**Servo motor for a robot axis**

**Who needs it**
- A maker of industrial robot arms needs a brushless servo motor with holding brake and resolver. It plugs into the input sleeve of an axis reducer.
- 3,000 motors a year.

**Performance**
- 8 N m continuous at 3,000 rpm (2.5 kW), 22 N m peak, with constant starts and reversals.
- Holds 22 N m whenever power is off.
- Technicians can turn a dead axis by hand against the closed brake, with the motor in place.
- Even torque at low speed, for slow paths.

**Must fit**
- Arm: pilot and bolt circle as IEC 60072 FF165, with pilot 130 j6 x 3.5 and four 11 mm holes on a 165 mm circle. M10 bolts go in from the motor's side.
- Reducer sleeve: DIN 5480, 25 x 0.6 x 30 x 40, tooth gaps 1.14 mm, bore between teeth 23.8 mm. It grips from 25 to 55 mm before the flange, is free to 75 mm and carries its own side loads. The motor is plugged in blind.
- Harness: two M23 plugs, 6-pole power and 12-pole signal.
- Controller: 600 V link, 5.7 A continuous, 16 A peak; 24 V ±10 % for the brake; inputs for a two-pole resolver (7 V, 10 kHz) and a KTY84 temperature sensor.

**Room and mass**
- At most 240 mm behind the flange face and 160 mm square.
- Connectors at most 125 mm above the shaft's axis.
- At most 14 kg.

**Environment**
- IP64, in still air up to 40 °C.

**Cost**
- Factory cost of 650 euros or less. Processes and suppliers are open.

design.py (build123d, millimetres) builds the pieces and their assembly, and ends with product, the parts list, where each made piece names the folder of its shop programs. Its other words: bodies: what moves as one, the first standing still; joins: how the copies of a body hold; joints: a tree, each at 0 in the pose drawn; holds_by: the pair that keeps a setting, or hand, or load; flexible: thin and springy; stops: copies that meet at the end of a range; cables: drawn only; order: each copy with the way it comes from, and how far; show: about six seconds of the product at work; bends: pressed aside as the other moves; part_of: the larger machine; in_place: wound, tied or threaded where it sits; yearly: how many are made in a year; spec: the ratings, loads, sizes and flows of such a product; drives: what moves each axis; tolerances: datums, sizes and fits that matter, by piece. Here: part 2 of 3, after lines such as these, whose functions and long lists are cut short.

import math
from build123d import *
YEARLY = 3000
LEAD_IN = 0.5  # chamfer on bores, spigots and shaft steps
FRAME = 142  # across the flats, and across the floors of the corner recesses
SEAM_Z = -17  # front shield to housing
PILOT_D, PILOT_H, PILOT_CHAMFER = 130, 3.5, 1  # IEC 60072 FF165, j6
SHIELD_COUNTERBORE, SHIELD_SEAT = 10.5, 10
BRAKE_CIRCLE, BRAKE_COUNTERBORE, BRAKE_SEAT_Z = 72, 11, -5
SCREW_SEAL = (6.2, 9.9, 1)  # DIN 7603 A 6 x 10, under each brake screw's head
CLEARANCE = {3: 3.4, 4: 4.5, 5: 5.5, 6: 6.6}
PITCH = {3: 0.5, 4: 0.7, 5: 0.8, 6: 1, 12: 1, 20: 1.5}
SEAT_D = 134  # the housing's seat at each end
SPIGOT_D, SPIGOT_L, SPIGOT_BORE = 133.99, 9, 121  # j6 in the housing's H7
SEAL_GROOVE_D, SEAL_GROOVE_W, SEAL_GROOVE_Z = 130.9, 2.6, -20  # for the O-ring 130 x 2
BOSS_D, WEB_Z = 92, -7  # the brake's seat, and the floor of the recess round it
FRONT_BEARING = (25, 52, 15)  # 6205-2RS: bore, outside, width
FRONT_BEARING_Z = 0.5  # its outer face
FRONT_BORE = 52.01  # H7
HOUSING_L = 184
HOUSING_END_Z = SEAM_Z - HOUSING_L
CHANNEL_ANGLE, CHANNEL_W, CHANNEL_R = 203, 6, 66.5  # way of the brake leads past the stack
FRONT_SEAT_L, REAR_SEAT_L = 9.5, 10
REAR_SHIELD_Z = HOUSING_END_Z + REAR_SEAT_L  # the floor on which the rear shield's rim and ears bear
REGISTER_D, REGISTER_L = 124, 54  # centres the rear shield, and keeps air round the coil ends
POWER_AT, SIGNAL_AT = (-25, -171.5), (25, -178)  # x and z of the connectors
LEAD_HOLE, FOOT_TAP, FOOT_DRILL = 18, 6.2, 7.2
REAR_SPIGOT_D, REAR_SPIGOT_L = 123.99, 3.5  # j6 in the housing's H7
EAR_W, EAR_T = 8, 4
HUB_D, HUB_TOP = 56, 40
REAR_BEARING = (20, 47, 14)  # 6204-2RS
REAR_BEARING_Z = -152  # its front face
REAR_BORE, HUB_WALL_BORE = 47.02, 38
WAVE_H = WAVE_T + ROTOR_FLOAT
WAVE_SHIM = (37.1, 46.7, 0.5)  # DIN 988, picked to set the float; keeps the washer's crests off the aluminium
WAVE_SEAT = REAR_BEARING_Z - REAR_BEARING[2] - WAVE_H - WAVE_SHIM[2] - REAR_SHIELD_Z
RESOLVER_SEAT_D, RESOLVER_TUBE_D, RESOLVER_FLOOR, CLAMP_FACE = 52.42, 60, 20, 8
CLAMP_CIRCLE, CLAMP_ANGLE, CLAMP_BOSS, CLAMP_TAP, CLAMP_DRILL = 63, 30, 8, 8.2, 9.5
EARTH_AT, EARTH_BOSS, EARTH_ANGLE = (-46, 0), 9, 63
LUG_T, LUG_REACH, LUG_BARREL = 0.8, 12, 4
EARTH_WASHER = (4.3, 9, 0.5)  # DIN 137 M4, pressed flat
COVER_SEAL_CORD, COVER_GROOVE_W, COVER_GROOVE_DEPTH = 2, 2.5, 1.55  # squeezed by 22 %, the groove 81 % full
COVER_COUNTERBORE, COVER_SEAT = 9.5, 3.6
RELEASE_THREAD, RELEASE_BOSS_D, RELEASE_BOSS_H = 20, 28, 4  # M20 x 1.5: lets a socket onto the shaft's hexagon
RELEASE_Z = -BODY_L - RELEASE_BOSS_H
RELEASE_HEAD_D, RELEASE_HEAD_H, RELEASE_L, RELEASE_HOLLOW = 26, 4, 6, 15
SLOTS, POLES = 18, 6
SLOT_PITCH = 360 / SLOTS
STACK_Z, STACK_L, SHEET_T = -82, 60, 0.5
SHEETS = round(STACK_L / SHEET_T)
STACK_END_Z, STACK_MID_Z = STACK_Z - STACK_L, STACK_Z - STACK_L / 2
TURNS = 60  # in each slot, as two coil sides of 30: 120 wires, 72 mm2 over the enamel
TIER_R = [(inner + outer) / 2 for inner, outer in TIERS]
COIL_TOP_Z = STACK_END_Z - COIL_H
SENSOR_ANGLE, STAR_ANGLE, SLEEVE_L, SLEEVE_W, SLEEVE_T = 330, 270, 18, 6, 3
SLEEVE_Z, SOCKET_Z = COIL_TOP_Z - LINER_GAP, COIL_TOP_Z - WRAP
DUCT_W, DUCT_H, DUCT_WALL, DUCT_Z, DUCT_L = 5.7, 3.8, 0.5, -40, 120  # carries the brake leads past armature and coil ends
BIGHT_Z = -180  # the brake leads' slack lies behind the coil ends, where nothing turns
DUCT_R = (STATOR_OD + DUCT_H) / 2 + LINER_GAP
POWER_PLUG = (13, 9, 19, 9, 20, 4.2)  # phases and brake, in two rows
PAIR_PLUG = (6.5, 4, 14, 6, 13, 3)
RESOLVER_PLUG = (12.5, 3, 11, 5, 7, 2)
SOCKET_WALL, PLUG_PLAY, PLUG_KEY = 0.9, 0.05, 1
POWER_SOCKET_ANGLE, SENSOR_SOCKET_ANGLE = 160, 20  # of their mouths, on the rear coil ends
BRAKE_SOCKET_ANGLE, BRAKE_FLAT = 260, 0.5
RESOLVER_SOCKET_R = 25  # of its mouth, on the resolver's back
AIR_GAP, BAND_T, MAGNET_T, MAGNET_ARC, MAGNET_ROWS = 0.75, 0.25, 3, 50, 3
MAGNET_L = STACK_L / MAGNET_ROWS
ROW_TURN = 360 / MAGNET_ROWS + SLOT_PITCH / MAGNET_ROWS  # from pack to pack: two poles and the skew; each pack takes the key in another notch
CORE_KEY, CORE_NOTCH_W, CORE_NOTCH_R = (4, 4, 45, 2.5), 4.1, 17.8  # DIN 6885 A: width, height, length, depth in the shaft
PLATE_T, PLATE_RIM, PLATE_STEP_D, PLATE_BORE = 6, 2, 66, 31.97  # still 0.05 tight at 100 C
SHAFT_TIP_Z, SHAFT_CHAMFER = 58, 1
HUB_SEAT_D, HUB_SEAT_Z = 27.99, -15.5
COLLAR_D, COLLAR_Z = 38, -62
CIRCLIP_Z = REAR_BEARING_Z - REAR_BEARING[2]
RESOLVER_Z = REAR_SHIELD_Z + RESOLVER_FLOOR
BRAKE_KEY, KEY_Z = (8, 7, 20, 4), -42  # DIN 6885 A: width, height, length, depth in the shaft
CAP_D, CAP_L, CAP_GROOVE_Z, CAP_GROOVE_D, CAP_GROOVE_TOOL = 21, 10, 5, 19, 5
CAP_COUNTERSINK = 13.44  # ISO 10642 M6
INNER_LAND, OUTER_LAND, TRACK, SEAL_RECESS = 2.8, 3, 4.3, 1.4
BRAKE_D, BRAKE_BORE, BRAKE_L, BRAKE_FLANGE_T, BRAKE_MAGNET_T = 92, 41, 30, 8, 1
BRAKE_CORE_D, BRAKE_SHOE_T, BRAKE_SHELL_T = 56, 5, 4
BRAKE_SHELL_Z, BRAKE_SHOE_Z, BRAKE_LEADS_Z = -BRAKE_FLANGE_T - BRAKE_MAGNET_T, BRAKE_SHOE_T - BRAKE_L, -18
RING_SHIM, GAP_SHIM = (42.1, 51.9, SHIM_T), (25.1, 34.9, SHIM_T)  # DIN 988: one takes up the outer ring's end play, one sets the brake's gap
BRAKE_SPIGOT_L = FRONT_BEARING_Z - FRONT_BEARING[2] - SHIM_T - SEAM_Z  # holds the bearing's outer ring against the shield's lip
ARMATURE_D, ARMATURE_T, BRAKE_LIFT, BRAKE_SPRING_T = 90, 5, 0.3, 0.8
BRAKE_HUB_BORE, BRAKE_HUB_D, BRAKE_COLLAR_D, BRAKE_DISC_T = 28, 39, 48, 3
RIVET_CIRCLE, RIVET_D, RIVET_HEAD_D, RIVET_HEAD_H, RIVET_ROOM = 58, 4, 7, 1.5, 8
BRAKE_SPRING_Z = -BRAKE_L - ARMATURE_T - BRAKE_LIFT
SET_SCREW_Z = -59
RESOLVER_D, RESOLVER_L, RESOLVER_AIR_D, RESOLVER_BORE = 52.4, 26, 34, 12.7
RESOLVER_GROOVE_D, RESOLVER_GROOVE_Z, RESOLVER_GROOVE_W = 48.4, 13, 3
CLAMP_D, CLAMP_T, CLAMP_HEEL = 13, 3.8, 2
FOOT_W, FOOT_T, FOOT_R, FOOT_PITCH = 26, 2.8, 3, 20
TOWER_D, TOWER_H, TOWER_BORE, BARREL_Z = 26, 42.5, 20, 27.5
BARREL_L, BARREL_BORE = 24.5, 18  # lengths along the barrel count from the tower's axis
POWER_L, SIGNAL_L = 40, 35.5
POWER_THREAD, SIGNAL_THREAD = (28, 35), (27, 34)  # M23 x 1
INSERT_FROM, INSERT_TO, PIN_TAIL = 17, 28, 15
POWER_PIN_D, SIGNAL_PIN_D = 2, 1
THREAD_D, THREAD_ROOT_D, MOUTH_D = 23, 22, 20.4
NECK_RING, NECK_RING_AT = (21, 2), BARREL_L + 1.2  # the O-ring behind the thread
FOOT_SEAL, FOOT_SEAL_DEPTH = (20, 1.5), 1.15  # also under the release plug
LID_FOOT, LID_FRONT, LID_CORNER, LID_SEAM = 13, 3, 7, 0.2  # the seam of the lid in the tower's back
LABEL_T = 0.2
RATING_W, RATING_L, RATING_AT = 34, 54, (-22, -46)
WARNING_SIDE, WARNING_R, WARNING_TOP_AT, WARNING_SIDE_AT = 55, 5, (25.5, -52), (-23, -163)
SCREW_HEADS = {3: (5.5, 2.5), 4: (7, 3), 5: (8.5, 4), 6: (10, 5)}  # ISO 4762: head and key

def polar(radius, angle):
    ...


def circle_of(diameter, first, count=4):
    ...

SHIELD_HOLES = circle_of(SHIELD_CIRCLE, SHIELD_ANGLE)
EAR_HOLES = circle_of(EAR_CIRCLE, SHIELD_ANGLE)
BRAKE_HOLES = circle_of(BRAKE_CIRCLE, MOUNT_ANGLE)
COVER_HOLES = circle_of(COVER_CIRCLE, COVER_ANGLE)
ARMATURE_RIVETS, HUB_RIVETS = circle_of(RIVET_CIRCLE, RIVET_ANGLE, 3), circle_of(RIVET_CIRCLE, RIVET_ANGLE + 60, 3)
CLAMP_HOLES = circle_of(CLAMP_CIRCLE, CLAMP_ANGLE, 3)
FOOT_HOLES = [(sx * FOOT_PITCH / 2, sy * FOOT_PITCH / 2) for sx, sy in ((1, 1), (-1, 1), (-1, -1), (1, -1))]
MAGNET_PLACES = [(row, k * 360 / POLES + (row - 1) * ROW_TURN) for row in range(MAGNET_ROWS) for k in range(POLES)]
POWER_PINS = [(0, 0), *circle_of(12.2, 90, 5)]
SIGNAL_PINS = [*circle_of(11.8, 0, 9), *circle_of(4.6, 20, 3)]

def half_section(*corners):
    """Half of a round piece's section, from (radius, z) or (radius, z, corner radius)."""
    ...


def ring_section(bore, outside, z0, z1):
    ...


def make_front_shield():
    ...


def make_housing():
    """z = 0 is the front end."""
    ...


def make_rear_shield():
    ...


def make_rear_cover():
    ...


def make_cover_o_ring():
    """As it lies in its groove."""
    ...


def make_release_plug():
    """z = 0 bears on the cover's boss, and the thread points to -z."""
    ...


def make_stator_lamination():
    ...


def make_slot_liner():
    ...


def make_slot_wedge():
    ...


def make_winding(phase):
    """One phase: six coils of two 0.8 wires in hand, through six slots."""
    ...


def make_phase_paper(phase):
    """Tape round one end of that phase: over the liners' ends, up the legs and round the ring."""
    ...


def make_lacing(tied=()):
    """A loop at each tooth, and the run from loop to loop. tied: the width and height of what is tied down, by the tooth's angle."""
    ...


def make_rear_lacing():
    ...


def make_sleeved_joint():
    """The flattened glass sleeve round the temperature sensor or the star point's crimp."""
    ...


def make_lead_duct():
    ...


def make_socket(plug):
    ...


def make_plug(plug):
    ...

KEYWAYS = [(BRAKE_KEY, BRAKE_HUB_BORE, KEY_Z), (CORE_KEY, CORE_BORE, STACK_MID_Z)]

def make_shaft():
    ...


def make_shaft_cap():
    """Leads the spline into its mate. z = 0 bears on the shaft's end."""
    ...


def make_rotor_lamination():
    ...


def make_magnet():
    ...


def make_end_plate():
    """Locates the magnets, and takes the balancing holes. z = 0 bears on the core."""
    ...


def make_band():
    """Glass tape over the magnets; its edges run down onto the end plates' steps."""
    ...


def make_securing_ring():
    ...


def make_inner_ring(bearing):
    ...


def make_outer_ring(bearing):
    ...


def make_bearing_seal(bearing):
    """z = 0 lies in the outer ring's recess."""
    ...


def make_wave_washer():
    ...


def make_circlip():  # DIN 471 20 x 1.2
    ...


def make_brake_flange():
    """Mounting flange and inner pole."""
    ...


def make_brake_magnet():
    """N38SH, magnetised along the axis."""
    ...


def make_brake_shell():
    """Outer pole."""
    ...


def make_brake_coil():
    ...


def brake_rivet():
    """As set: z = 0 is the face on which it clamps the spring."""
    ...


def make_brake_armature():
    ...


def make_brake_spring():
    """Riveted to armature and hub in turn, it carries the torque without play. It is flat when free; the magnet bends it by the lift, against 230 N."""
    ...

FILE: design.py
def make_brake_hub():
    """It stands between the gap shim and the shaft's collar."""
    bore, sleeve, disc, back = BRAKE_HUB_BORE / 2, BRAKE_HUB_D / 2, BRAKE_SPRING_Z - BRAKE_SPRING_T, COLLAR_Z - SEAM_Z
    with BuildPart() as hub:
        revolve(half_section((bore, BRAKE_SPIGOT_L), (sleeve - 1, BRAKE_SPIGOT_L), (sleeve, BRAKE_SPIGOT_L - 1), (sleeve, disc), (ARMATURE_D / 2, disc), (ARMATURE_D / 2, disc - BRAKE_DISC_T),
                             (BRAKE_COLLAR_D / 2, disc - BRAKE_DISC_T), (BRAKE_COLLAR_D / 2, back), (bore + LEAD_IN, back), (bore, back + LEAD_IN)), Axis.Z)
        with BuildSketch(Plane.XY.offset(BRAKE_SPIGOT_L)):
            Rectangle(BRAKE_KEY[0], bore + 3.3, align=(Align.CENTER, Align.MIN))
            with Locations(*ARMATURE_RIVETS):
                Circle(RIVET_ROOM / 2)
        extrude(amount=back - BRAKE_SPIGOT_L, mode=Mode.SUBTRACT)
        with Locations(*[(x, y, disc) for x, y in HUB_RIVETS]):
            add(brake_rivet())
        with Locations((0, 0, SET_SCREW_Z - SEAM_Z)):
            Cylinder(4 / 2, BRAKE_COLLAR_D / 2, rotation=(0, 90, 0), align=(Align.CENTER, Align.CENTER, Align.MIN), mode=Mode.SUBTRACT)
    return hub.part


def make_key(width, height, length):  # DIN 6885 A
    with BuildPart() as key:
        with BuildSketch():
            SlotOverall(length, width)
        extrude(amount=height)
        chamfer(key.faces().sort_by(Axis.Z)[0].edges() + key.faces().sort_by(Axis.Z)[-1].edges(), 0.3)
    return key.part


# ---------------------------------------------------------------- resolver and earth lug
def make_resolver_stator():
    r = RESOLVER_D / 2
    with BuildPart() as stator:
        revolve(half_section((RESOLVER_AIR_D / 2, 0), (r - LEAD_IN, 0), (r, -LEAD_IN), (r, -RESOLVER_L), (RESOLVER_AIR_D / 2, -RESOLVER_L)), Axis.Z)
        revolve(ring_section(RESOLVER_GROOVE_D, RESOLVER_D, -RESOLVER_GROOVE_Z - RESOLVER_GROOVE_W, -RESOLVER_GROOVE_Z), Axis.Z, mode=Mode.SUBTRACT)
    return stator.part


def make_resolver_rotor():
    with BuildPart() as rotor:
        revolve(ring_section(RESOLVER_BORE, 19, -RESOLVER_L, 0), Axis.Z)
        revolve(ring_section(19, RESOLVER_AIR_D - 0.6, 2 - RESOLVER_L, -2), Axis.Z)
    return rotor.part


def make_resolver_clamp():
    """A synchro clamp rocks on its heel, at +x on z = 0, so that the screw presses its lip into the resolver's groove."""
    step = RESOLVER_GROOVE_Z - RESOLVER_FLOOR + CLAMP_FACE
    with BuildPart() as clamp:
        revolve(ring_section(CLEARANCE[3], CLAMP_D, 0, CLAMP_T), Axis.Z)
        with Locations((CLAMP_HEEL, 0, 0)):
            Box(CLAMP_D, CLAMP_D, step, align=(Align.MAX, Align.CENTER, Align.MIN), mode=Mode.SUBTRACT)
        with Locations((0, CLAMP_BOSS / 2, 0)):
            Box(CLAMP_D, CLAMP_D, 2 * CLAMP_T, align=(Align.CENTER, Align.MIN, Align.CENTER), mode=Mode.SUBTRACT)  # turned to this flat, it lets the resolver pass
    return clamp.part


def make_earth_lug():
    with BuildPart() as lug:
        with BuildSketch():
            Circle(8.5 / 2)
            Rectangle(7.6, 3.4, align=(Align.MIN, Align.CENTER))
            Circle(4.3 / 2, mode=Mode.SUBTRACT)
        extrude(amount=LUG_T)
        with BuildSketch(Plane.YZ.offset(7)):
            with Locations((0, LUG_BARREL / 2)):
                Circle(LUG_BARREL / 2)
                Circle(LUG_BARREL / 2 - LUG_T, mode=Mode.SUBTRACT)
        extrude(amount=LUG_REACH - 7)
    return lug.part


# ---------------------------------------------------------------- connectors
BARREL = Location((0, 0, BARREL_Z), (90, 0, 0))  # z runs out of the mouth


def make_connector_foot():
    with BuildPart() as foot:
        with BuildSketch():
            RectangleRounded(FOOT_W, FOOT_W, FOOT_R)
        extrude(amount=FOOT_T)
        fillet(foot.faces().sort_by(Axis.Z)[-1].edges(), 0.4)
        Cylinder(TOWER_BORE / 2, 11, align=(Align.CENTER, Align.CENTER, Align.MIN))
        Hole(LEAD_HOLE / 2)
        with Locations(*FOOT_HOLES):
            Hole(3.2 / 2)
        revolve(ring_section(FOOT_SEAL[0] - 0.4, FOOT_SEAL[0] + 3.6, 0, FOOT_SEAL_DEPTH), Axis.Z, mode=Mode.SUBTRACT)
    return foot.part


def lid_seam():
    with BuildPart() as seam:
        with BuildSketch(Plane.YZ):
            for grow, mode in ((LID_SEAM, Mode.ADD), (0, Mode.SUBTRACT)):
                with Locations((-LID_FRONT - grow, LID_FOOT - grow)):
                    RectangleRounded(TOWER_H, TOWER_H, LID_CORNER + grow, align=(Align.MIN, Align.MIN), mode=mode)
        extrude(amount=TOWER_D, both=True)
        revolve(ring_section(TOWER_D - 2 * LID_SEAM, TOWER_D + 2, 0, BARREL_Z + LID_CORNER), Axis.Z, mode=Mode.INTERSECT)
    return seam.part


def make_connector_elbow(mark_angle):
    with BuildPart() as barrel:
        revolve(half_section((0, 0), (11, 0), (11.3, 12), (12, 18.5), (12.4, 19), (12.4, 22.5), (12.8, 23), (12.8, BARREL_L - 0.4), (12.4, BARREL_L), (0, BARREL_L)), Axis.Z)
        with Locations((0, 0, 20.8)):
            with PolarLocations(12.2, 1, mark_angle):  # marks the keying
                Sphere(1.4)
    with BuildPart() as elbow:
        revolve(half_section((0, FOOT_T), (TOWER_D / 2, FOOT_T), (TOWER_D / 2, TOWER_H, 0.4), (0, TOWER_H)), Axis.Z)
        with Locations(*[(x, y, FOOT_T) for x, y in FOOT_HOLES]):  # flutes round the screw heads
            Cone(3.2, 1, 19, align=(Align.CENTER, Align.CENTER, Align.MIN), mode=Mode.SUBTRACT)
        with Locations((-TOWER_D / 2, 0, 8), (TOWER_D / 2, 0, 8)):  # windows of the catches
            Box(4, 5.5, 1.6, mode=Mode.SUBTRACT)
        with Locations((0, TOWER_D / 2 + 9, TOWER_H)):  # notch for opening the lid
            Cylinder(9.8, 6, mode=Mode.SUBTRACT)
        add(lid_seam(), mode=Mode.SUBTRACT)
        with Locations(BARREL):
            add(barrel.part)
            Cylinder(BARREL_BORE / 2, BARREL_L, align=(Align.CENTER, Align.CENTER, Align.MIN), mode=Mode.SUBTRACT)
        Cylinder(TOWER_BORE / 2, TOWER_H - 3, align=(Align.CENTER, Align.CENTER, Align.MIN), mode=Mode.SUBTRACT)
    return elbow.part


def make_connector_sleeve(length, thread):
    neck, root, crest, mouth = NECK_RING[0] / 2, THREAD_ROOT_D / 2, THREAD_D / 2, MOUTH_D / 2
    crests = [(r, z + step) for z in range(*thread) for r, step in ((root, 0), (crest, 0.35), (crest, 0.6))]  # M23 x 1
    with BuildPart() as sleeve:
        revolve(half_section((BARREL_BORE / 2, BARREL_L), (neck, BARREL_L), (neck, thread[0]), *crests, (root, thread[1]), (root, length - 0.3), (root - 0.3, length),
                             (mouth, length), (mouth, INSERT_TO), (BARREL_BORE / 2, INSERT_TO)), Axis.Z)
    return sleeve.part


def make_connector_insert(pins, pin_d, shroud_to=None):
    with BuildPart() as insert:
        revolve(half_section((0, INSERT_FROM), (BARREL_BORE / 2, INSERT_FROM), (BARREL_BORE / 2, INSERT_TO), (MOUTH_D / 2, INSERT_TO), (MOUTH_D / 2, INSERT_TO + 1), (0, INSERT_TO + 1)), Axis.Z)
        if shroud_to:
            revolve(ring_section(BARREL_BORE, MOUTH_D, INSERT_TO, shroud_to), Axis.Z)
        with Locations((0, BARREL_BORE / 2 + 0.4, INSERT_TO)):  # key
            Box(1.6, 1.4, 5, align=(Align.CENTER, Align.CENTER, Align.MIN))
        with Locations(*[(x, y, INSERT_FROM) for x, y in pins]):
            Hole(pin_d / 2)
    return insert.part


def make_connector_pin(d, tip):
    with BuildPart() as pin:
        revolve(half_section((0, PIN_TAIL), (0.75 * d, PIN_TAIL), (0.75 * d, INSERT_FROM), (d / 2, INSERT_FROM), (d / 2, tip, 0.45 * d), (0, tip)), Axis.Z)
    return pin.part


# ---------------------------------------------------------------- labels and standard parts
def make_rating_label():
    with BuildPart() as label:
        with BuildSketch():
            RectangleRounded(RATING_W, RATING_L, 1.5)
        extrude(amount=LABEL_T)
    return label.part


WARNING_CORNERS = circle_of(2 * WARNING_SIDE / math.sqrt(3), 90, 3)


def make_warning_label():
    with BuildPart() as label:
        with BuildSketch() as triangle:
            Polygon(*WARNING_CORNERS, align=None)
            fillet(triangle.vertices(), WARNING_R)
        extrude(amount=LABEL_T)
    return label.part


def key_socket(across_flats, z, depth):
    with BuildPart() as socket:
        with BuildSketch(Plane.XY.offset(z)):
            RegularPolygon(across_flats / 2, 6, major_radius=False)
        extrude(amount=-depth)
    return socket.part


def make_cap_screw(d, length):  # ISO 4762
    head, key = SCREW_HEADS[d]
    with BuildPart() as screw:
        revolve(half_section((0, -length), (0.38 * d, -length), (d / 2, 0.12 * d - length), (d / 2, 0), (head / 2, 0), (head / 2, 0.9 * d), (head / 2 - 0.08 * d, d), (0, d)), Axis.Z)
        add(key_socket(key, d, 0.55 * d), mode=Mode.SUBTRACT)
    return screw.part


def make_countersunk_screw():  # ISO 10642 M6 x 25
    with BuildPart() as screw:
        revolve(half_section((0, -25), (2.4, -25), (3, -24.4), (3, 3 - CAP_COUNTERSINK / 2), (CAP_COUNTERSINK / 2, 0), (0, 0)), Axis.Z)
        add(key_socket(4, 0, 2.6), mode=Mode.SUBTRACT)
    return screw.part


def make_pan_screw():  # ISO 7045 M3 x 8
    with BuildPart() as screw:
        revolve(half_section((0, -8), (1.15, -8), (1.5, -7.65), (1.5, 0), (2.8, 0), (2.8, 2.4, 1.3), (0, 2.4)), Axis.Z)
        with Locations(Location((0, 0, 2.4)), Location((0, 0, 2.4), (0, 0, 90))):
            Box(3, 0.7, 2.8, mode=Mode.SUBTRACT)
    return screw.part


def make_set_screw():  # ISO 4026 M4 x 10
    with BuildPart() as screw:
        revolve(half_section((0, -10), (1.5, -10), (2, -9.5), (2, 0), (0, 0)), Axis.Z)
        add(key_socket(2, 0, 2.5), mode=Mode.SUBTRACT)
    return screw.part


def make_thin_nut():  # ISO 4035 M12 x 1
    with BuildPart() as nut:
        add(key_socket(18, 6, 6))
        revolve(half_section((6, 0), (9, 0), (11, 1.2), (11, 4.8), (9, 6), (6, 6)), Axis.Z, mode=Mode.INTERSECT)
    return nut.part


def make_flat_ring(bore, outside, thickness):  # washers, shims and sealing rings
    with BuildPart() as ring:
        revolve(ring_section(bore, outside, 0, thickness), Axis.Z)
    return ring.part


def make_o_ring(bore, cord):
    with BuildPart() as ring:
        Torus((bore + cord) / 2, cord / 2)
    return ring.part


# ---------------------------------------------------------------- places
MOTOR = Location((0, 0, FRAME / 2), (90, 0, 0))  # it lies on its housing, with the shaft toward -y


def at(z, xy=(0, 0), turn=0, back=False):
    """A place in the motor's frame; back turns the piece's z to the rear."""
    return MOTOR * Location((*xy, z), (0, 0, turn)) * Location((0, 0, 0), (180 * back, 0, 0))


def on_top(x, z):
    return MOTOR * Location((x, FRAME / 2, z), (-90, 0, 0))


def on_coil_ends(angle, way):
    """A socket's place in the motor's frame; its mouth looks round the rear coil ends, to rising angles if way is 1."""
    return Location(Plane((*polar(TIER_R[1], angle), SOCKET_Z), x_dir=(*polar(1, angle + 90 * way), 0), z_dir=(0, 0, -1)))


POWER_SOCKET, SENSOR_SOCKET = on_coil_ends(POWER_SOCKET_ANGLE, -1), on_coil_ends(SENSOR_SOCKET_ANGLE, 1)
BRAKE_SOCKET = Location(Plane((*polar(BRAKE_D / 2 - BRAKE_FLAT, BRAKE_SOCKET_ANGLE), SEAM_Z + BRAKE_LEADS_Z), x_dir=(*polar(1, BRAKE_SOCKET_ANGLE - 90), 0),
                              z_dir=(*polar(1, BRAKE_SOCKET_ANGLE), 0))) * Location((PAIR_PLUG[4] / 2, 0, 0))
RESOLVER_SOCKET = Location((RESOLVER_SOCKET_R, 0, RESOLVER_Z - RESOLVER_L), (180, 0, 0))


def key_place(key, seat, z):
    return at(z, (0, seat / 2 - key[3])) * Location((0, 0, 0), (-90, 0, 90))


def point(x, y, z):
    return [round(x, 3), round(-z, 3), round(y + FRAME / 2, 3)]


if __name__ == "__main__":
    power, signal = on_top(*POWER_AT), on_top(*SIGNAL_AT)
    stator_sheet, rotor_sheet, liner, wedge, magnet = make_stator_lamination(), make_rotor_lamination(), make_slot_liner(), make_slot_wedge(), make_magnet()
    end_plate, securing_ring, warning = make_end_plate(), make_securing_ring(), make_warning_label()
    front_seal, rear_seal, clamp = make_bearing_seal(FRONT_BEARING), make_bearing_seal(REAR_BEARING), make_resolver_clamp()
    shield_screw, ear_screw, brake_screw, cover_screw = make_cap_screw(5, 20), make_cap_screw(4, 12), make_cap_screw(6, 20), make_cap_screw(5, 16)
    clamp_screw, foot_screw = make_cap_screw(3, 10), make_pan_screw()
    power_pin, signal_pin = make_connector_pin(POWER_PIN_D, POWER_L - 1.5), make_connector_pin(SIGNAL_PIN_D, SIGNAL_L - 2)
    foot_seal, screw_seal = make_o_ring(*FOOT_SEAL), make_flat_ring(*SCREW_SEAL)
    inner_paper, outer_paper = make_phase_paper(0), make_phase_paper(2)
    front_back, ring_z = FRONT_BEARING_Z - FRONT_BEARING[2], PLATE_RIM + BAND_T
    assembly = Compound(children=[
        at(SEAM_Z) * make_housing(),  # Housing-1
        at(0) * make_front_shield(),  # Front shield-1
        at(SEAL_GROOVE_Z - SEAL_GROOVE_W / 2) * make_o_ring(130, 2),  # Shield O-ring-1
        at(REAR_SHIELD_Z) * make_rear_shield(),  # Rear shield-1
        *[at(-SHIELD_SEAT, xy) * shield_screw for xy in SHIELD_HOLES],  # Shield screw
        *[at(REAR_SHIELD_Z - EAR_T, xy, back=True) * ear_screw for xy in EAR_HOLES],  # Ear screw
        at(HOUSING_END_Z - COVER_GROOVE_DEPTH / 2) * make_cover_o_ring(),  # Cover O-ring-1
        at(HOUSING_END_Z) * make_rear_cover(),  # Rear cover-1
        *[at(HOUSING_END_Z - COVER_SEAT, xy, back=True) * cover_screw for xy in COVER_HOLES],  # Cover screw
        at(RELEASE_Z, back=True) * make_release_plug(),  # Release plug-1
        at(RELEASE_Z - FOOT_SEAL_DEPTH / 2) * foot_seal,  # Plug O-ring-1
        *[at(STACK_END_Z + k * SHEET_T) * stator_sheet for k in range(SHEETS)],  # Stator lamination
        *[at(STACK_MID_Z, turn=k * SLOT_PITCH) * liner for k in range(SLOTS)],  # Slot liner
        *[at(STACK_MID_Z, turn=k * SLOT_PITCH) * wedge for k in range(SLOTS)],  # Slot wedge
        at(STACK_MID_Z) * make_winding(0),  # Winding U-1
        at(STACK_MID_Z, turn=2 * SLOT_PITCH) * make_winding(1),  # Winding V-1
        at(STACK_MID_Z, turn=4 * SLOT_PITCH) * make_winding(2),  # Winding W-1
        *[at(STACK_MID_Z, back=back) * inner_paper for back in (False, True)],  # Inner phase paper
        *[at(STACK_MID_Z, turn=4 * SLOT_PITCH, back=back) * outer_paper for back in (False, True)],  # Outer phase paper
        at(STACK_Z) * make_lacing(),  # Lacing-1
        at(STACK_END_Z, back=True) * make_rear_lacing(),  # Rear lacing-1
        at(SLEEVE_Z, polar(TIER_R[1], SENSOR_ANGLE), SENSOR_ANGLE, back=True) * make_sleeved_joint(),  # Temperature sensor-1
        at(SLEEVE_Z, polar(TIER_R[1], STAR_ANGLE), STAR_ANGLE, back=True) * make_sleeved_joint(),  # Star point crimp-1
        at(DUCT_Z, polar(DUCT_R, CHANNEL_ANGLE), CHANNEL_ANGLE, back=True) * make_lead_duct(),  # Lead duct-1
        MOTOR * POWER_SOCKET * make_socket(POWER_PLUG),  # Stator socket-1
        MOTOR * POWER_SOCKET * make_plug(POWER_PLUG),  # Stator plug-1
        MOTOR * SENSOR_SOCKET * make_socket(PAIR_PLUG),  # Sensor socket-1
        MOTOR * SENSOR_SOCKET * make_plug(PAIR_PLUG),  # Sensor plug-1
        MOTOR * BRAKE_SOCKET * make_socket(PAIR_PLUG),  # Brake socket-1
        MOTOR * BRAKE_SOCKET * make_plug(PAIR_PLUG),  # Brake plug-1
        MOTOR * RESOLVER_SOCKET * make_socket(RESOLVER_PLUG),  # Resolver socket-1
        MOTOR * RESOLVER_SOCKET * make_plug(RESOLVER_PLUG),  # Resolver plug-1
        at(0) * make_shaft(),  # Shaft-1
        at(SHAFT_TIP_Z) * make_shaft_cap(),  # Shaft cap-1
        at(SHAFT_TIP_Z + CAP_L, turn=30) * make_countersunk_screw(),  # Cap screw-1
        *[at(STACK_Z - (k + 1) * SHEET_T, turn=(k * MAGNET_ROWS // SHEETS - 1) * ROW_TURN) * rotor_sheet for k in range(SHEETS)],  # Rotor lamination
        key_place(*KEYWAYS[1]) * make_key(*CORE_KEY[:3]),  # Core key-1
        *[at(STACK_Z - (row + 1) * MAGNET_L, turn=angle - MAGNET_ARC / 2) * magnet for row, angle in MAGNET_PLACES],  # Magnet
        at(STACK_Z) * end_plate,  # End plate-1
        at(STACK_END_Z, back=True) * end_plate,  # End plate-2
        at(STACK_MID_Z) * make_band(),  # Magnet band-1
        at(STACK_Z + ring_z) * securing_ring,  # Securing ring-1
        at(STACK_END_Z - ring_z, back=True) * securing_ring,  # Securing ring-2
        at(front_back) * make_inner_ring(FRONT_BEARING),  # Front bearing inner ring-1
        at(front_back) * make_outer_ring(FRONT_BEARING),  # Front bearing outer ring-1
        at(FRONT_BEARING_Z - SEAL_RECESS) * front_seal,  # Front bearing seal-1
        at(front_back + SEAL_RECESS, back=True) * front_seal,  # Front bearing seal-2
        at(front_back, back=True) * make_flat_ring(*RING_SHIM),  # Ring shim-1
        at(front_back, back=True) * make_flat_ring(*GAP_SHIM),  # Gap shim-1
        at(CIRCLIP_Z) * make_inner_ring(REAR_BEARING),  # Rear bearing inner ring-1
        at(CIRCLIP_Z) * make_outer_ring(REAR_BEARING),  # Rear bearing outer ring-1
        at(REAR_BEARING_Z - SEAL_RECESS) * rear_seal,  # Rear bearing seal-1
        at(CIRCLIP_Z + SEAL_RECESS, back=True) * rear_seal,  # Rear bearing seal-2
        at(CIRCLIP_Z, back=True) * make_circlip(),  # Circlip-1

        at(REAR_SHIELD_Z + WAVE_SEAT) * make_flat_ring(*WAVE_SHIM),  # Wave shim-1
        at(CIRCLIP_Z - WAVE_H) * make_wave_washer(),  # Wave washer-1
        at(SEAM_Z) * make_brake_flange(),  # Brake flange-1
        at(SEAM_Z) * make_brake_magnet(),  # Brake magnet-1
        at(SEAM_Z) * make_brake_shell(),  # Brake shell-1
        at(SEAM_Z) * make_brake_coil(),  # Brake coil-1
        at(SEAM_Z) * make_brake_armature(),  # Brake armature-1
        at(SEAM_Z) * make_brake_spring(),  # Brake spring-1
        at(SEAM_Z) * make_brake_hub(),  # Brake hub-1
        *[at(BRAKE_SEAT_Z, xy) * screw_seal for xy in BRAKE_HOLES],  # Screw seal
        *[at(BRAKE_SEAT_Z + SCREW_SEAL[2], xy, 30) * brake_screw for xy in BRAKE_HOLES],  # Brake screw
        key_place(*KEYWAYS[0]) * make_key(*BRAKE_KEY[:3]),  # Key-1
        at(SET_SCREW_Z, (HUB_SEAT_D / 2 + 10, 0)) * Location((0, 0, 0), (0, 90, 0)) * make_set_screw(),  # Set screw-1
        at(RESOLVER_Z) * make_resolver_stator(),  # Resolver stator-1
        at(RESOLVER_Z) * make_resolver_rotor(),  # Resolver rotor-1
        at(RESOLVER_Z - RESOLVER_L, back=True) * make_thin_nut(),  # Resolver nut-1
        *[at(REAR_SHIELD_Z + CLAMP_FACE, xy, CLAMP_ANGLE + 120 * k, back=True) * clamp for k, xy in enumerate(CLAMP_HOLES)],  # Resolver clamp
        *[at(REAR_SHIELD_Z + CLAMP_FACE - CLAMP_T, xy, back=True) * clamp_screw for xy in CLAMP_HOLES],  # Clamp screw
        at(REAR_SHIELD_Z, EARTH_AT, EARTH_ANGLE, back=True) * make_earth_lug(),  # Earth lug-1
        at(REAR_SHIELD_Z - LUG_T, EARTH_AT, back=True) * make_flat_ring(*EARTH_WASHER),  # Earth washer-1
        at(REAR_SHIELD_Z - LUG_T - EARTH_WASHER[2], EARTH_AT, back=True) * make_cap_screw(4, 10),  # Earth screw-1
        power * make_connector_foot(),  # Power connector foot-1
        power * make_connector_elbow(90),  # Power connector elbow-1
        power * BARREL * make_connector_sleeve(POWER_L, POWER_THREAD),  # Power connector sleeve-1
        power * BARREL * make_connector_insert(POWER_PINS, POWER_PIN_D, POWER_L - 0.2),  # Power connector insert-1
        power * BARREL * Location((0, 0, NECK_RING_AT)) * make_o_ring(*NECK_RING),  # Power connector ring-1
        *[power * BARREL * Location(xy) * power_pin for xy in POWER_PINS],  # Power connector pin
        signal * make_connector_foot(),  # Signal connector foot-1
        signal * make_connector_elbow(180),  # Signal connector elbow-1
        signal * BARREL * make_connector_sleeve(SIGNAL_L, SIGNAL_THREAD),  # Signal connector sleeve-1
        signal * BARREL * make_connector_insert(SIGNAL_PINS, SIGNAL_PIN_D),  # Signal connector insert-1
        signal * BARREL * Location((0, 0, NECK_RING_AT)) * make_o_ring(*NECK_RING),  # Signal connector ring-1
        *[signal * BARREL * Location(xy) * signal_pin for xy in SIGNAL_PINS],  # Signal connector pin
        *[place * Location((0, 0, FOOT_SEAL_DEPTH / 2)) * foot_seal for place in (power, signal)],  # Foot O-ring
        *[place * Location((x, y, FOOT_T)) * foot_screw for place in (power, signal) for x, y in FOOT_HOLES],  # Foot screw
        on_top(*RATING_AT) * make_rating_label(),  # Rating label-1
        on_top(*WARNING_TOP_AT) * Location((0, 0, 0), (0, 0, 90)) * warning,  # Top warning label-1
        MOTOR * Location((-FRAME / 2, *WARNING_SIDE_AT), (0, -90, 0)) * warning,  # Side warning label-1
    ])


# ---------------------------------------------------------------- wiring
def lead(d, colour, *corners):
    """A lead through corners of the motor's frame, bent to 3.2 diameters at each."""
    corners = [Vector(*point(*c)) for c in corners]
    ways = [(b - a).normalized() for a, b in zip(corners, corners[1:])]
    through = [(corners[0], ways[0])]
    for corner, before, after in zip(corners[1:], ways, ways[1:]):
        tangent = 3.2 * d * math.tan(math.radians(before.get_angle(after)) / 2)
        through += [(corner - before * tangent, before), (corner + after * tangent, after)]
    through.append((corners[-1], ways[-1]))
    return {"d": d, "finish": colour, "through": [["frame", [round(v, 3) for v in p], [round(v, 4) for v in way]] for p, way in through]}


def from_pin(d, colour, connector, pin, down_to, *corners):
    """From a pin's crimp barrel round the elbow and down the tower to the height down_to, then on through corners."""
    x, y, z = connector[0] + pin[0], FRAME / 2 + BARREL_Z + pin[1], connector[1] - pin[1]
    return lead(d, colour, (x, y, connector[1] + PIN_TAIL), (x, y, z), (x, down_to, z), *[c if len(c) == 3 else (*c, z) for c in corners])


def contact(socket, plug, side, column, row=0, out=0):
    """Where a lead leaves the plug (side 1) or the socket (side -1), or the place that far out from there."""
    _, height, length, entered, socket_l, pitch = plug
    x = length - entered + out if side > 0 else -socket_l - out
    return tuple((socket * Location((x, column * pitch, SOCKET_WALL + height / 2 + row * pitch))).position)


def to_stator_plug(d, colour, pin, down_to, column, row):
    return from_pin(d, colour, POWER_AT, POWER_PINS[pin], down_to, *[contact(POWER_SOCKET, POWER_PLUG, 1, column, row, out) for out in (9, 0)])


def to_winding(colour, phase):
    start, bend = (contact(POWER_SOCKET, POWER_PLUG, -1, 1 - phase, 0.5, out) for out in (0, 6))
    return lead(2.4, colour, start, bend, (*polar(TIER_R[phase], CHANNEL_ANGLE + 14), start[2]), (*polar(TIER_R[phase], CHANNEL_ANGLE + 17), COIL_TOP_Z))


def to_brake(colour, column, side):
    """From the stator's socket, in a bight, and through the duct, in which it slides. The bight pays out to plug the brake with the shield 35 mm off its seat, and is then drawn back."""
    start, bend = (contact(POWER_SOCKET, POWER_PLUG, -1, column, -0.5, out) for out in (0, 3))
    approach, end = (contact(BRAKE_SOCKET, PAIR_PLUG, 1, side / 2, 0, out) for out in (8, 0))
    duct, turn = polar(DUCT_R, CHANNEL_ANGLE + 0.8 * side), polar(50.4 - 3 * side, CHANNEL_ANGLE + side)
    exit_z = DUCT_Z + 6.4 - 1.2 * side
    return lead(1.6, colour, start, bend, (*turn, start[2]), (*turn, BIGHT_Z), (*duct, BIGHT_Z), (*duct, exit_z), (*polar(56, CHANNEL_ANGLE + 3 + side), exit_z), approach, end)


def to_brake_coil(colour, side):
    return lead(1, colour, *[(*polar(BRAKE_D / 2 - depth, BRAKE_SOCKET_ANGLE), SEAM_Z + BRAKE_LEADS_Z + 1.5 * side) for depth in (BRAKE_FLAT, BRAKE_SHELL_T)])


def to_resolver(colour, pin, k):
    """Through the rear shield's notch, and in a bow that lets the resolver be turned to its zero."""
    radius, (x, y, z) = 46 + 1.6 * k, contact(RESOLVER_SOCKET, RESOLVER_PLUG, 1, k - 2.5)
    return from_pin(1.1, colour, SIGNAL_AT, SIGNAL_PINS[pin], radius, (6, radius), (6, radius, z), (*polar(radius + 2, 45), z), (44 + 2.4 * k, y, z), (x, y, z))


def to_sensor_plug(colour, pin, column):
    return from_pin(1.1, colour, SIGNAL_AT, SIGNAL_PINS[pin], 42 + 4 * column, *[contact(SENSOR_SOCKET, PAIR_PLUG, 1, column, 0, out) for out in (6, 0)])


def to_sensor(colour, column):
    sleeve = on_coil_ends(SENSOR_ANGLE, 1)
    ends = [tuple((sleeve * Location((SLEEVE_L / 2 + out, 3 * column, SLEEVE_T / 2))).position) for out in (3, 0)]
    return lead(1.1, colour, *[contact(SENSOR_SOCKET, PAIR_PLUG, -1, column, 0, out) for out in (0, 3)], *ends)


def to_star_point(phase, start, end):
    tail, crimp, top = polar(TIER_R[phase], STAR_ANGLE + start), polar(TIER_R[1] + phase - 1, STAR_ANGLE + end), SLEEVE_Z - SLEEVE_T
    return lead(1.6, "white plastic", (*tail, COIL_TOP_Z), (*tail, top - 5.5), (*crimp, top - 5.5), (*crimp, top))


def to_earth_lug():
    lug, z = [(EARTH_AT[0] + out * EARTH_WAY[0], EARTH_AT[1] + out * EARTH_WAY[1]) for out in (3 * LUG_REACH, LUG_REACH)], REAR_SHIELD_Z - LUG_BARREL / 2 - 0.3
    return from_pin(2.4, "#9acd32 plastic", POWER_AT, POWER_PINS[1], 51, (-8, 51), (-8, 51, z), *[(*xy, z) for xy in lug])


EARTH_WAY = polar(1, EARTH_ANGLE)
PHASE_COLOURS = ("brown plastic", "black plastic", "grey plastic")  # IEC 60445


def copies(name, count):
    return [f"{name}-{k + 1}" for k in range(count)]


def thread(male, d, start, end):
    return {"male": male, "d": d, "pitch": PITCH[d], "from": start, "to": end}


def fit(d, z, nominal, name):
    """The ISO 286 band of that nominal size, on the diameter d as it is drawn at z."""
    band = {"j6": (-0.011, 0.014), "H7": (0, 0.025 if nominal <= 50 else 0.03 if nominal <= 80 else 0.04)}[name]
    return {"at": [d / 2, 0, z], "size": [round(nominal + limit - d, 3) for limit in band]}


def unit(name, *parts):
    return {piece: {"bought": name, "material": material, "finish": finish, "grams": grams, **dict(*more)} for piece, material, finish, grams, *more in parts}


def connector(kind, name, insert):
    return unit(name, (f"{kind} connector foot", "zinc", "#2b2b2e paint", 11), (f"{kind} connector elbow", "zinc", "#2b2b2e paint", 68),
                (f"{kind} connector sleeve", "brass", "#b5b08a paint", 9),
                (f"{kind} connector insert", "PA6-GF30 V0", insert, 5), (f"{kind} connector ring", "rubber FKM", "black rubber", 0.4),
                (f"{kind} connector pin", "brass", "gold", 0.6 if kind == "Power" else 0.15))


def bearing(where, name, inner, outer):
    return unit(name, (f"{where} bearing inner ring", "bearing steel 100Cr6", "steel", inner), (f"{where} bearing outer ring", "bearing steel 100Cr6", "steel", outer),
                (f"{where} bearing seal", "rubber NBR", "black rubber", 2))


def inner_connector(name, ways, grams):
    return {"bought": f"keyed and latched crimp {name}, {ways}, 150 C", "material": "PPS-GF40", "finish": "#efe9d8 plastic", "grams": grams}


def steps(names, way, travel):
    return [{"put": [name], "from": way, "travel": travel} for name in names]


def direction(x, y, z):
    return [round(x, 4), round(-z, 4), round(y, 4)]


def plug_in(name, socket, plug, approach):
    """It comes along approach to the socket's mouth, and is pushed home."""
    return {"put": [name], "path": [direction(*Plane(socket).x_dir * (plug[3] + 0.5)), approach]}


FRONT, REAR, UP = [0, -1, 0], [0, 1, 0], [0, 0, 1]
AXIS = point(0, 0, 0)
STATOR_SHEETS, ROTOR_SHEETS = copies("Stator lamination", SHEETS), copies("Rotor lamination", SHEETS)
LINERS, WEDGES, MAGNETS = copies("Slot liner", SLOTS), copies("Slot wedge", SLOTS), copies("Magnet", POLES * MAGNET_ROWS)
WINDINGS = ["Winding U-1", "Winding V-1", "Winding W-1"]
BRAKE = [f"Brake {part}-1" for part in ("flange", "magnet", "shell", "coil", "armature", "spring", "hub", "socket")]
BEARINGS = {where: [f"{where} bearing inner ring-1", f"{where} bearing outer ring-1", *copies(f"{where} bearing seal", 2)] for where in ("Front", "Rear")}
ELBOWS = {kind: [*[f"{kind} connector {part}-1" for part in ("elbow", "sleeve", "insert", "ring")], *copies(f"{kind} connector pin", count)] for kind, count in (("Power", 6), ("Signal", 12))}
PAPERS = {where: copies(f"{where} phase paper", 2) for where in ("Inner", "Outer")}
PACKS = [ROTOR_SHEETS[row * SHEETS // MAGNET_ROWS:(row + 1) * SHEETS // MAGNET_ROWS] for row in range(MAGNET_ROWS)]
WIRE = f"motor winding of enamelled copper wire 2 x 0.8, grade 2, class F, {TURNS * POLES // 2} turns, 600 V 5.7 A"

product = {
    "name": "Robot axis servo motor",
    "yearly": YEARLY,
    "part_of": "industrial robot arm",
    "pieces": {
        "Housing": {"folder": "housing", "material": "aluminium 6063-T6", "finish": "#2b2b2e paint"},
        "Front shield": {"folder": "front_shield", "material": "aluminium A356", "finish": "aluminium"},  # the bare face; its edge is painted black
        "Rear shield": {"folder": "rear_shield", "material": "aluminium A380", "finish": "aluminium"},
        "Rear cover": {"folder": "rear_cover", "material": "aluminium A380", "finish": "#2b2b2e paint"},
        "Stator lamination": {"folder": "stator_lamination", "material": "electrical steel M400-50A", "finish": "steel"},
        "Slot liner": {"folder": "slot_liner", "material": "PET", "finish": "white plastic", "flexible": True},  # with a polyester fleece on each side, for class F
        "Slot wedge": {"folder": "slot_wedge", "material": "PET", "finish": "white plastic", "flexible": True},
        "Shaft": {"folder": "shaft", "material": "alloy steel 42CrMo4", "finish": "steel"},
        "Shaft cap": {"folder": "shaft_cap", "material": "free-cutting steel 11SMnPb30", "finish": "blackened steel"},
        "Rotor lamination": {"folder": "rotor_lamination", "material": "electrical steel M400-50A", "finish": "steel"},
        "End plate": {"folder": "end_plate", "material": "aluminium 6061-T6", "finish": "aluminium"},
        "Securing ring": {"folder": "securing_ring", "material": "aluminium 6061-T6", "finish": "aluminium"},
        "Rating label": {"folder": "rating_label", "material": "PET", "finish": "white plastic"},
        "Side warning label": {"folder": "warning_label", "material": "PET", "finish": "#f0e010 plastic"},
        "Top warning label": {"folder": "warning_label", "material": "PET", "finish": "#f6f5ea plastic"},
        **{f"Winding {phase}": {"bought": WIRE, "material": "copper", "finish": "copper", "grams": grams} for phase, grams in (("U", 430), ("V", 450), ("W", 470))},
        **{f"{where} phase paper": {"bought": "aramid insulating paper tape 13 x 0.2, class H", "material": "aramid paper", "finish": "#e8e0c8 plastic", "grams": 2} for where in PAPERS},
        **{name: {"bought": "polyester lacing cord 2 x 0.3", "material": "polyester cord", "finish": "#e8e0c8 plastic", "grams": 2} for name in ("Lacing", "Rear lacing")},
        "Lead duct": {"bought": "flat epoxy-glass insulating tube 5.7 x 3.8 x 120, class F", "material": "epoxy laminate", "finish": "#b8a56a plastic", "grams": 1.7},
        **{f"Stator {half}": inner_connector(half, "6 ways, 4.2 pitch, 600 V 20 A", 3) for half in ("socket", "plug")},
        **{f"Sensor {half}": inner_connector(half, "2 ways, 3 pitch, 250 V 5 A", 0.7) for half in ("socket", "plug")},
        "Brake plug": inner_connector("plug", "2 ways, 3 pitch, 250 V 5 A", 0.7),
        "Resolver plug": inner_connector("plug", "6 ways, 2 pitch, 100 V 2 A", 0.7),
        "Release plug": {"bought": "blanking plug M20 x 1.5, slotted, IP68", "material": "PA6-GF30", "finish": "black plastic", "grams": 4,
                         "threads": [thread(True, RELEASE_THREAD, [0, 0, 0], [0, 0, -RELEASE_L])]},
        "Temperature sensor": {"bought": "temperature sensor KTY84-130 in glass sleeve, 2 mA", "material": "silicone", "finish": "#d9a441 plastic", "grams": 1},
        "Star point crimp": {"bought": "parallel crimp splice 4 mm2 in glass sleeve", "material": "copper", "finish": "#e8e0c8 plastic", "grams": 2},
        "Magnet": {"bought": "neodymium rotor magnet N38UH, arc 50 deg, R35.5 x 3 x 20", "material": "neodymium", "finish": "nickel", "grams": 13.1},  # magnetised on the rotor, north and south in turn
        "Magnet band": {"bought": "glass fibre banding tape with epoxy, 0.25 thick, class H", "material": "glass fibre", "finish": "#b8a56a plastic", "grams": 8},
        **bearing("Front", "sealed ball bearing 6205-2RS C3, 25 x 52 x 15", 38, 86),
        **bearing("Rear", "sealed ball bearing 6204-2RS C3, 20 x 47 x 14", 30, 72),
        **unit("permanent-magnet brake 22 N m, 24 V 19 W, 92 x 45, bore 28",
               ("Brake flange", "mild steel S235", "zinc steel", 585, {"threads": [thread(False, 6, [x, y, 0], [x, y, -BRAKE_FLANGE_T]) for x, y in BRAKE_HOLES]}),
               ("Brake magnet", "neodymium", "nickel", 26), ("Brake shell", "mild steel S235", "zinc steel", 280), ("Brake coil", "copper, potted", "copper", 145),
               ("Brake armature", "mild steel S235", "steel", 205), ("Brake spring", "spring steel", "blackened steel", 18, {"flexible": True}), ("Brake socket", "PPS-GF40", "#efe9d8 plastic", 0.7),
               ("Brake hub", "aluminium 7075-T6", "aluminium", 120, {"threads": [thread(False, 4, [BRAKE_COLLAR_D / 2, 0, SET_SCREW_Z - SEAM_Z], [BRAKE_HUB_BORE / 2, 0, SET_SCREW_Z - SEAM_Z])]})),
        **unit("brushless resolver size 21, 2 poles, 7 V 10 kHz, bore 12.7", ("Resolver stator", "laminated steel and copper", "steel", 200), ("Resolver rotor", "laminated steel and copper", "copper", 90),
               ("Resolver socket", "PPS-GF40", "#efe9d8 plastic", 0.5)),
        **connector("Power", "M23 angled power connector, 6 pins, 630 V 28 A, IP67", "#1e86d0 plastic"),
        **connector("Signal", "M23 angled signal connector, 12 pins, 160 V 7 A, IP67", "#26221c plastic"),
        "Resolver clamp": {"bought": "synchro clamp 13 x 3.8 for M3", "material": "stainless steel 303", "finish": "stainless steel", "grams": 2.6},
        "Earth lug": {"bought": "bare crimp ring terminal M4, 1.5-2.5 mm2", "material": "copper, tinned", "finish": "tin", "grams": 0.7},
        "Key": {"bought": "parallel key DIN6885 A 8 x 7 x 20, steel C45", "material": "steel C45", "finish": "bright steel", "grams": 8},
        "Core key": {"bought": "parallel key DIN6885 A 4 x 4 x 45, steel C45", "material": "steel C45", "finish": "bright steel", "grams": 5.5},
        "Circlip": {"bought": "shaft circlip DIN 471 20 x 1.2, groove 19 x 1.3", "material": "spring steel", "finish": "blackened spring steel", "grams": 1.3},
        "Wave washer": {"bought": "split wave spring washer for bearing 6204, 47 x 39.2 x 0.6, free 2.5, 90 N", "material": "spring steel", "finish": "bright steel", "grams": 2.3, "flexible": True},
        "Ring shim": {"bought": "shim ring 42 x 52 x 0.5, steel, DIN 988", "material": "steel", "finish": "bright steel", "grams": 2.8},
        "Gap shim": {"bought": "shim ring 25 x 35 x 0.5, steel, DIN 988", "material": "steel", "finish": "bright steel", "grams": 1.8},
        "Wave shim": {"bought": "shim ring 37 x 47 x 0.5, steel, DIN 988", "material": "steel", "finish": "bright steel", "grams": 2.5},
        "Screw seal": {"bought": "flat sealing ring DIN 7603 6 x 10 x 1, copper, for M6", "material": "copper", "finish": "copper", "grams": 0.4},
        "Cover O-ring": {"bought": "O-ring 142 x 2, laid in a shaped groove", "material": "rubber NBR", "finish": "black rubber", "grams": 1.8},
        "Plug O-ring": {"bought": "ORING 20x1.5", "material": "rubber NBR"},
        "Shield O-ring": {"bought": "ORING 130x2", "material": "rubber NBR"},
        "Foot O-ring": {"bought": "ORING 20x1.5", "material": "rubber NBR"},
        "Brake screw": {"bought": "ISO4762 M6x20", "finish": "blackened steel"},
        "Shield screw": {"bought": "ISO4762 M5x20", "finish": "blackened steel"},
        "Ear screw": {"bought": "ISO4762 M4x12"},
        "Cover screw": {"bought": "ISO4762 M5x16", "finish": "blackened steel"},
        "Clamp screw": {"bought": "ISO4762 M3x10"},
        "Earth screw": {"bought": "ISO4762 M4x10"},
        "Earth washer": {"bought": "DIN137 M4"},
        "Cap screw": {"bought": "ISO10642 M6x25", "finish": "zinc steel"},
        "Foot screw": {"bought": "ISO7045 M3x8", "finish": "blackened steel"},
        "Set screw": {"bought": "ISO4026 M4x10"},
        "Resolver nut": {"bought": "ISO4035 M12x1"},
    },
    "tolerances": {  # these seats centre the rotor in the stator, and keep the shaft square to the flange as IEC 60072 asks
        "Front shield": {"features": [fit(PILOT_D, PILOT_CHAMFER, PILOT_D, "j6"), fit(FRONT_BORE, WEB_Z, FRONT_BEARING[1], "H7"),
                                      *[fit(SPIGOT_D, z, SEAT_D, "j6") for z in (SEAL_GROOVE_Z + 1, SEAL_GROOVE_Z - SEAL_GROOVE_W - 1)]]},
        "Rear shield": {"features": [fit(REAR_SPIGOT_D, REAR_SPIGOT_L / 2, REGISTER_D, "j6"), fit(REAR_BORE, HUB_TOP - REAR_BEARING[2] / 2, REAR_BEARING[1], "H7")]},
        "Housing": {"datums": [[0, (SEAT_D + FRAME) / 4, 0], [SEAT_D / 2, 0, -FRONT_SEAT_L / 2], [0, FRAME / 2, -HOUSING_L / 2]],
                    "features": [fit(SEAT_D, -FRONT_SEAT_L / 2, SEAT_D, "H7"), fit(REGISTER_D, REAR_SEAT_L + REAR_SPIGOT_L - HOUSING_L, REGISTER_D, "H7")]},
    },
    "bodies": {
        "frame": ["Housing-1"],
        "rotor": ["Shaft-1", "Shaft cap-1", "Cap screw-1", *ROTOR_SHEETS, *MAGNETS, *copies("End plate", 2), "Magnet band-1", *copies("Securing ring", 2), "Front bearing inner ring-1",
                  "Rear bearing inner ring-1", "Circlip-1", "Gap shim-1", "Brake hub-1", "Brake spring-1", "Key-1", "Core key-1", "Set screw-1", "Resolver rotor-1", "Resolver nut-1"],
        "armature": ["Brake armature-1"],
    },
    "joins": [
        *[[a, b, "weld"] for a, b in zip(STATOR_SHEETS, STATOR_SHEETS[1:])],  # clamped on a keyed mandrel, with six laser beads along the grooves
        *[[sheet, "Housing-1", "press"] for sheet in STATOR_SHEETS],  # shrunk in, and also bonded with retaining compound, which holds when the housing is hot
        *[[liner, STATOR_SHEETS[SHEETS // 2], "glue"] for liner in LINERS],
        *[[paper, winding, "glue"] for where, winding in zip(PAPERS, WINDINGS[::2]) for paper in PAPERS[where]],
        *[[wedge, liner, "glue"] for wedge, liner in zip(WEDGES, LINERS)],
        *[[winding, LINERS[2 * k], "glue"] for k, winding in enumerate(WINDINGS)],
        *[[piece, WINDINGS[1], "glue"] for piece in ("Temperature sensor-1", "Star point crimp-1")],
        ["Lead duct-1", "Housing-1", "glue"],  # bonded along the stack, and with it into the housing's channel
        *[[lacing, paper, "tie"] for lacing, paper in zip(("Lacing-1", "Rear lacing-1"), PAPERS["Outer"])],  # round all three phases
        *[["Rear lacing-1", piece, "tie"] for piece in ("Stator socket-1", "Sensor socket-1")],
        *[[f"{name} plug-1", f"{name} socket-1", "snap"] for name in ("Stator", "Sensor", "Brake", "Resolver")],
        *[[a, b, "weld"] for pack in PACKS for a, b in zip(pack, pack[1:])],  # stacked on a keyed mandrel, with a laser bead along each rib
        # The front bearing's inner ring is also bonded with retaining compound
        *[[piece, "Shaft-1", "press"] for piece in [*ROTOR_SHEETS, *copies("End plate", 2), "Front bearing inner ring-1", "Rear bearing inner ring-1"]],
        # Magnets are bonded to every sheet under them, and the band to every magnet and both end plates
        *[[magnet, ROTOR_SHEETS[round((k // POLES + 0.5) * SHEETS / MAGNET_ROWS)], "glue"] for k, magnet in enumerate(MAGNETS)],
        ["Magnet band-1", MAGNETS[0], "glue"],
        *[[ring, "Magnet band-1", "press"] for ring in copies("Securing ring", 2)],  # shrunk on, then cured in the band's epoxy
        *[[screw, "Shaft-1", "glue"] for screw in ("Cap screw-1", "Resolver nut-1")],  # medium-strength thread locker
        ["Set screw-1", "Brake hub-1", "glue"],
        *[[screw, "Brake flange-1", "glue"] for screw in copies("Brake screw", 4)],
        *[[screw, "Rear shield-1", "glue"] for screw in [*copies("Clamp screw", 3), "Earth screw-1"]],
        *[[screw, "Housing-1", "glue"] for screw in [*copies("Shield screw", 4), *copies("Ear screw", 4), *copies("Cover screw", 4), *copies("Foot screw", 8)]],
        ["Circlip-1", "Shaft-1", "snap"],
        *[[label, "Housing-1", "glue"] for label in ["Rating label-1", "Top warning label-1", "Side warning label-1"]],
    ],
    "joints": [
        {"name": "shaft", "type": "hinge", "on": "frame", "moves": "rotor", "at": AXIS, "axis": FRONT},
        {"name": "brake release", "type": "slide", "on": "rotor", "moves": "armature", "at": point(0, 0, SEAM_Z - BRAKE_L), "axis": REAR, "range": [0, BRAKE_LIFT],
         "holds_by": ["Brake shell-1", "Brake armature-1"]},  # the permanent magnet holds it shut; with current, the brake's spring holds it open
    ],
    "stops": [{"joint": "brake release", "at": 0, "between": ["Brake armature-1", "Brake shell-1"]},
              {"joint": "brake release", "at": BRAKE_LIFT, "between": ["Brake armature-1", "Brake spring-1"]}],
    "bends": [["Brake spring-1", "Brake armature-1"]],
    "drives": [{"joint": "shaft", "by": ["Winding U-1", "Magnet-1"], "rated": 8, "peak": 22, "speed": 18000, "brake": True}],  # 1.49 N m an ampere; 90 V at 1,000 rpm; 3,000 rpm
    # Supplies, all from the robot's controller:
    #   inverter, 600 V link, 5.7 A, 16 A peak: power pins -> three 1.5 mm2 leads -> stator plug and socket -> windings U, V, W -> star point
    #   brake output, 24 V, 0.8 A: power pins -> two 0.5 mm2 leads -> stator plug and socket -> duct -> brake plug and socket -> brake coil
    #   protective earth: power pin -> 1.5 mm2 lead -> lug on the rear shield
    #   resolver converter, 7 V 10 kHz, 50 mA: signal pins -> three pairs (excitation, sine, cosine) -> resolver plug and socket
    #   temperature input, 2 mA: signal pins -> one pair -> sensor plug and socket -> KTY84 on the coil ends
    # Both M23 connectors come with their leads crimped on; the plugs and the lug pass their feet and the housing's holes.
    # The controller holds the fuses, limits the current to 16 A, and trips when the sensor reads 130 C.
    # Shields, cover and connectors are earthed through the housing, on which they bear with bare faces and screws.
    # The robot's stop button cuts inverter and brake output, and the brake's magnet then holds the shaft.
    "cables": [
        *[to_stator_plug(2.4, PHASE_COLOURS[phase], pin, down_to, 1 - phase, 0.5) for phase, (pin, down_to) in enumerate(((5, 41), (0, 44), (2, 47)))],
        *[to_winding(colour, phase) for phase, colour in enumerate(PHASE_COLOURS)],
        *[to_star_point(phase, start, end) for phase, start, end in ((0, -30, -4), (1, 30, 4), (2, -30, -7))],
        to_earth_lug(),
        *[cable for colour, pin, column, side in (("red plastic", 4, 1, 1), ("blue plastic", 3, 0, -1))
          for cable in (to_stator_plug(1.6, colour, pin, 44 - 2 * side, column, -0.5), to_brake(colour, column, side), to_brake_coil(colour, side))],
        *[to_resolver(f"{colour} plastic", pin, k) for k, (colour, pin) in enumerate((("red", 5), ("black", 0), ("yellow", 4), ("blue", 1), ("white", 2), ("orange", 3)))],
        *[cable for colour, pin, column in (("brown plastic", 7, 0.5), ("white plastic", 6, -0.5)) for cable in (to_sensor_plug(colour, pin, column), to_sensor(colour, column))],
    ],
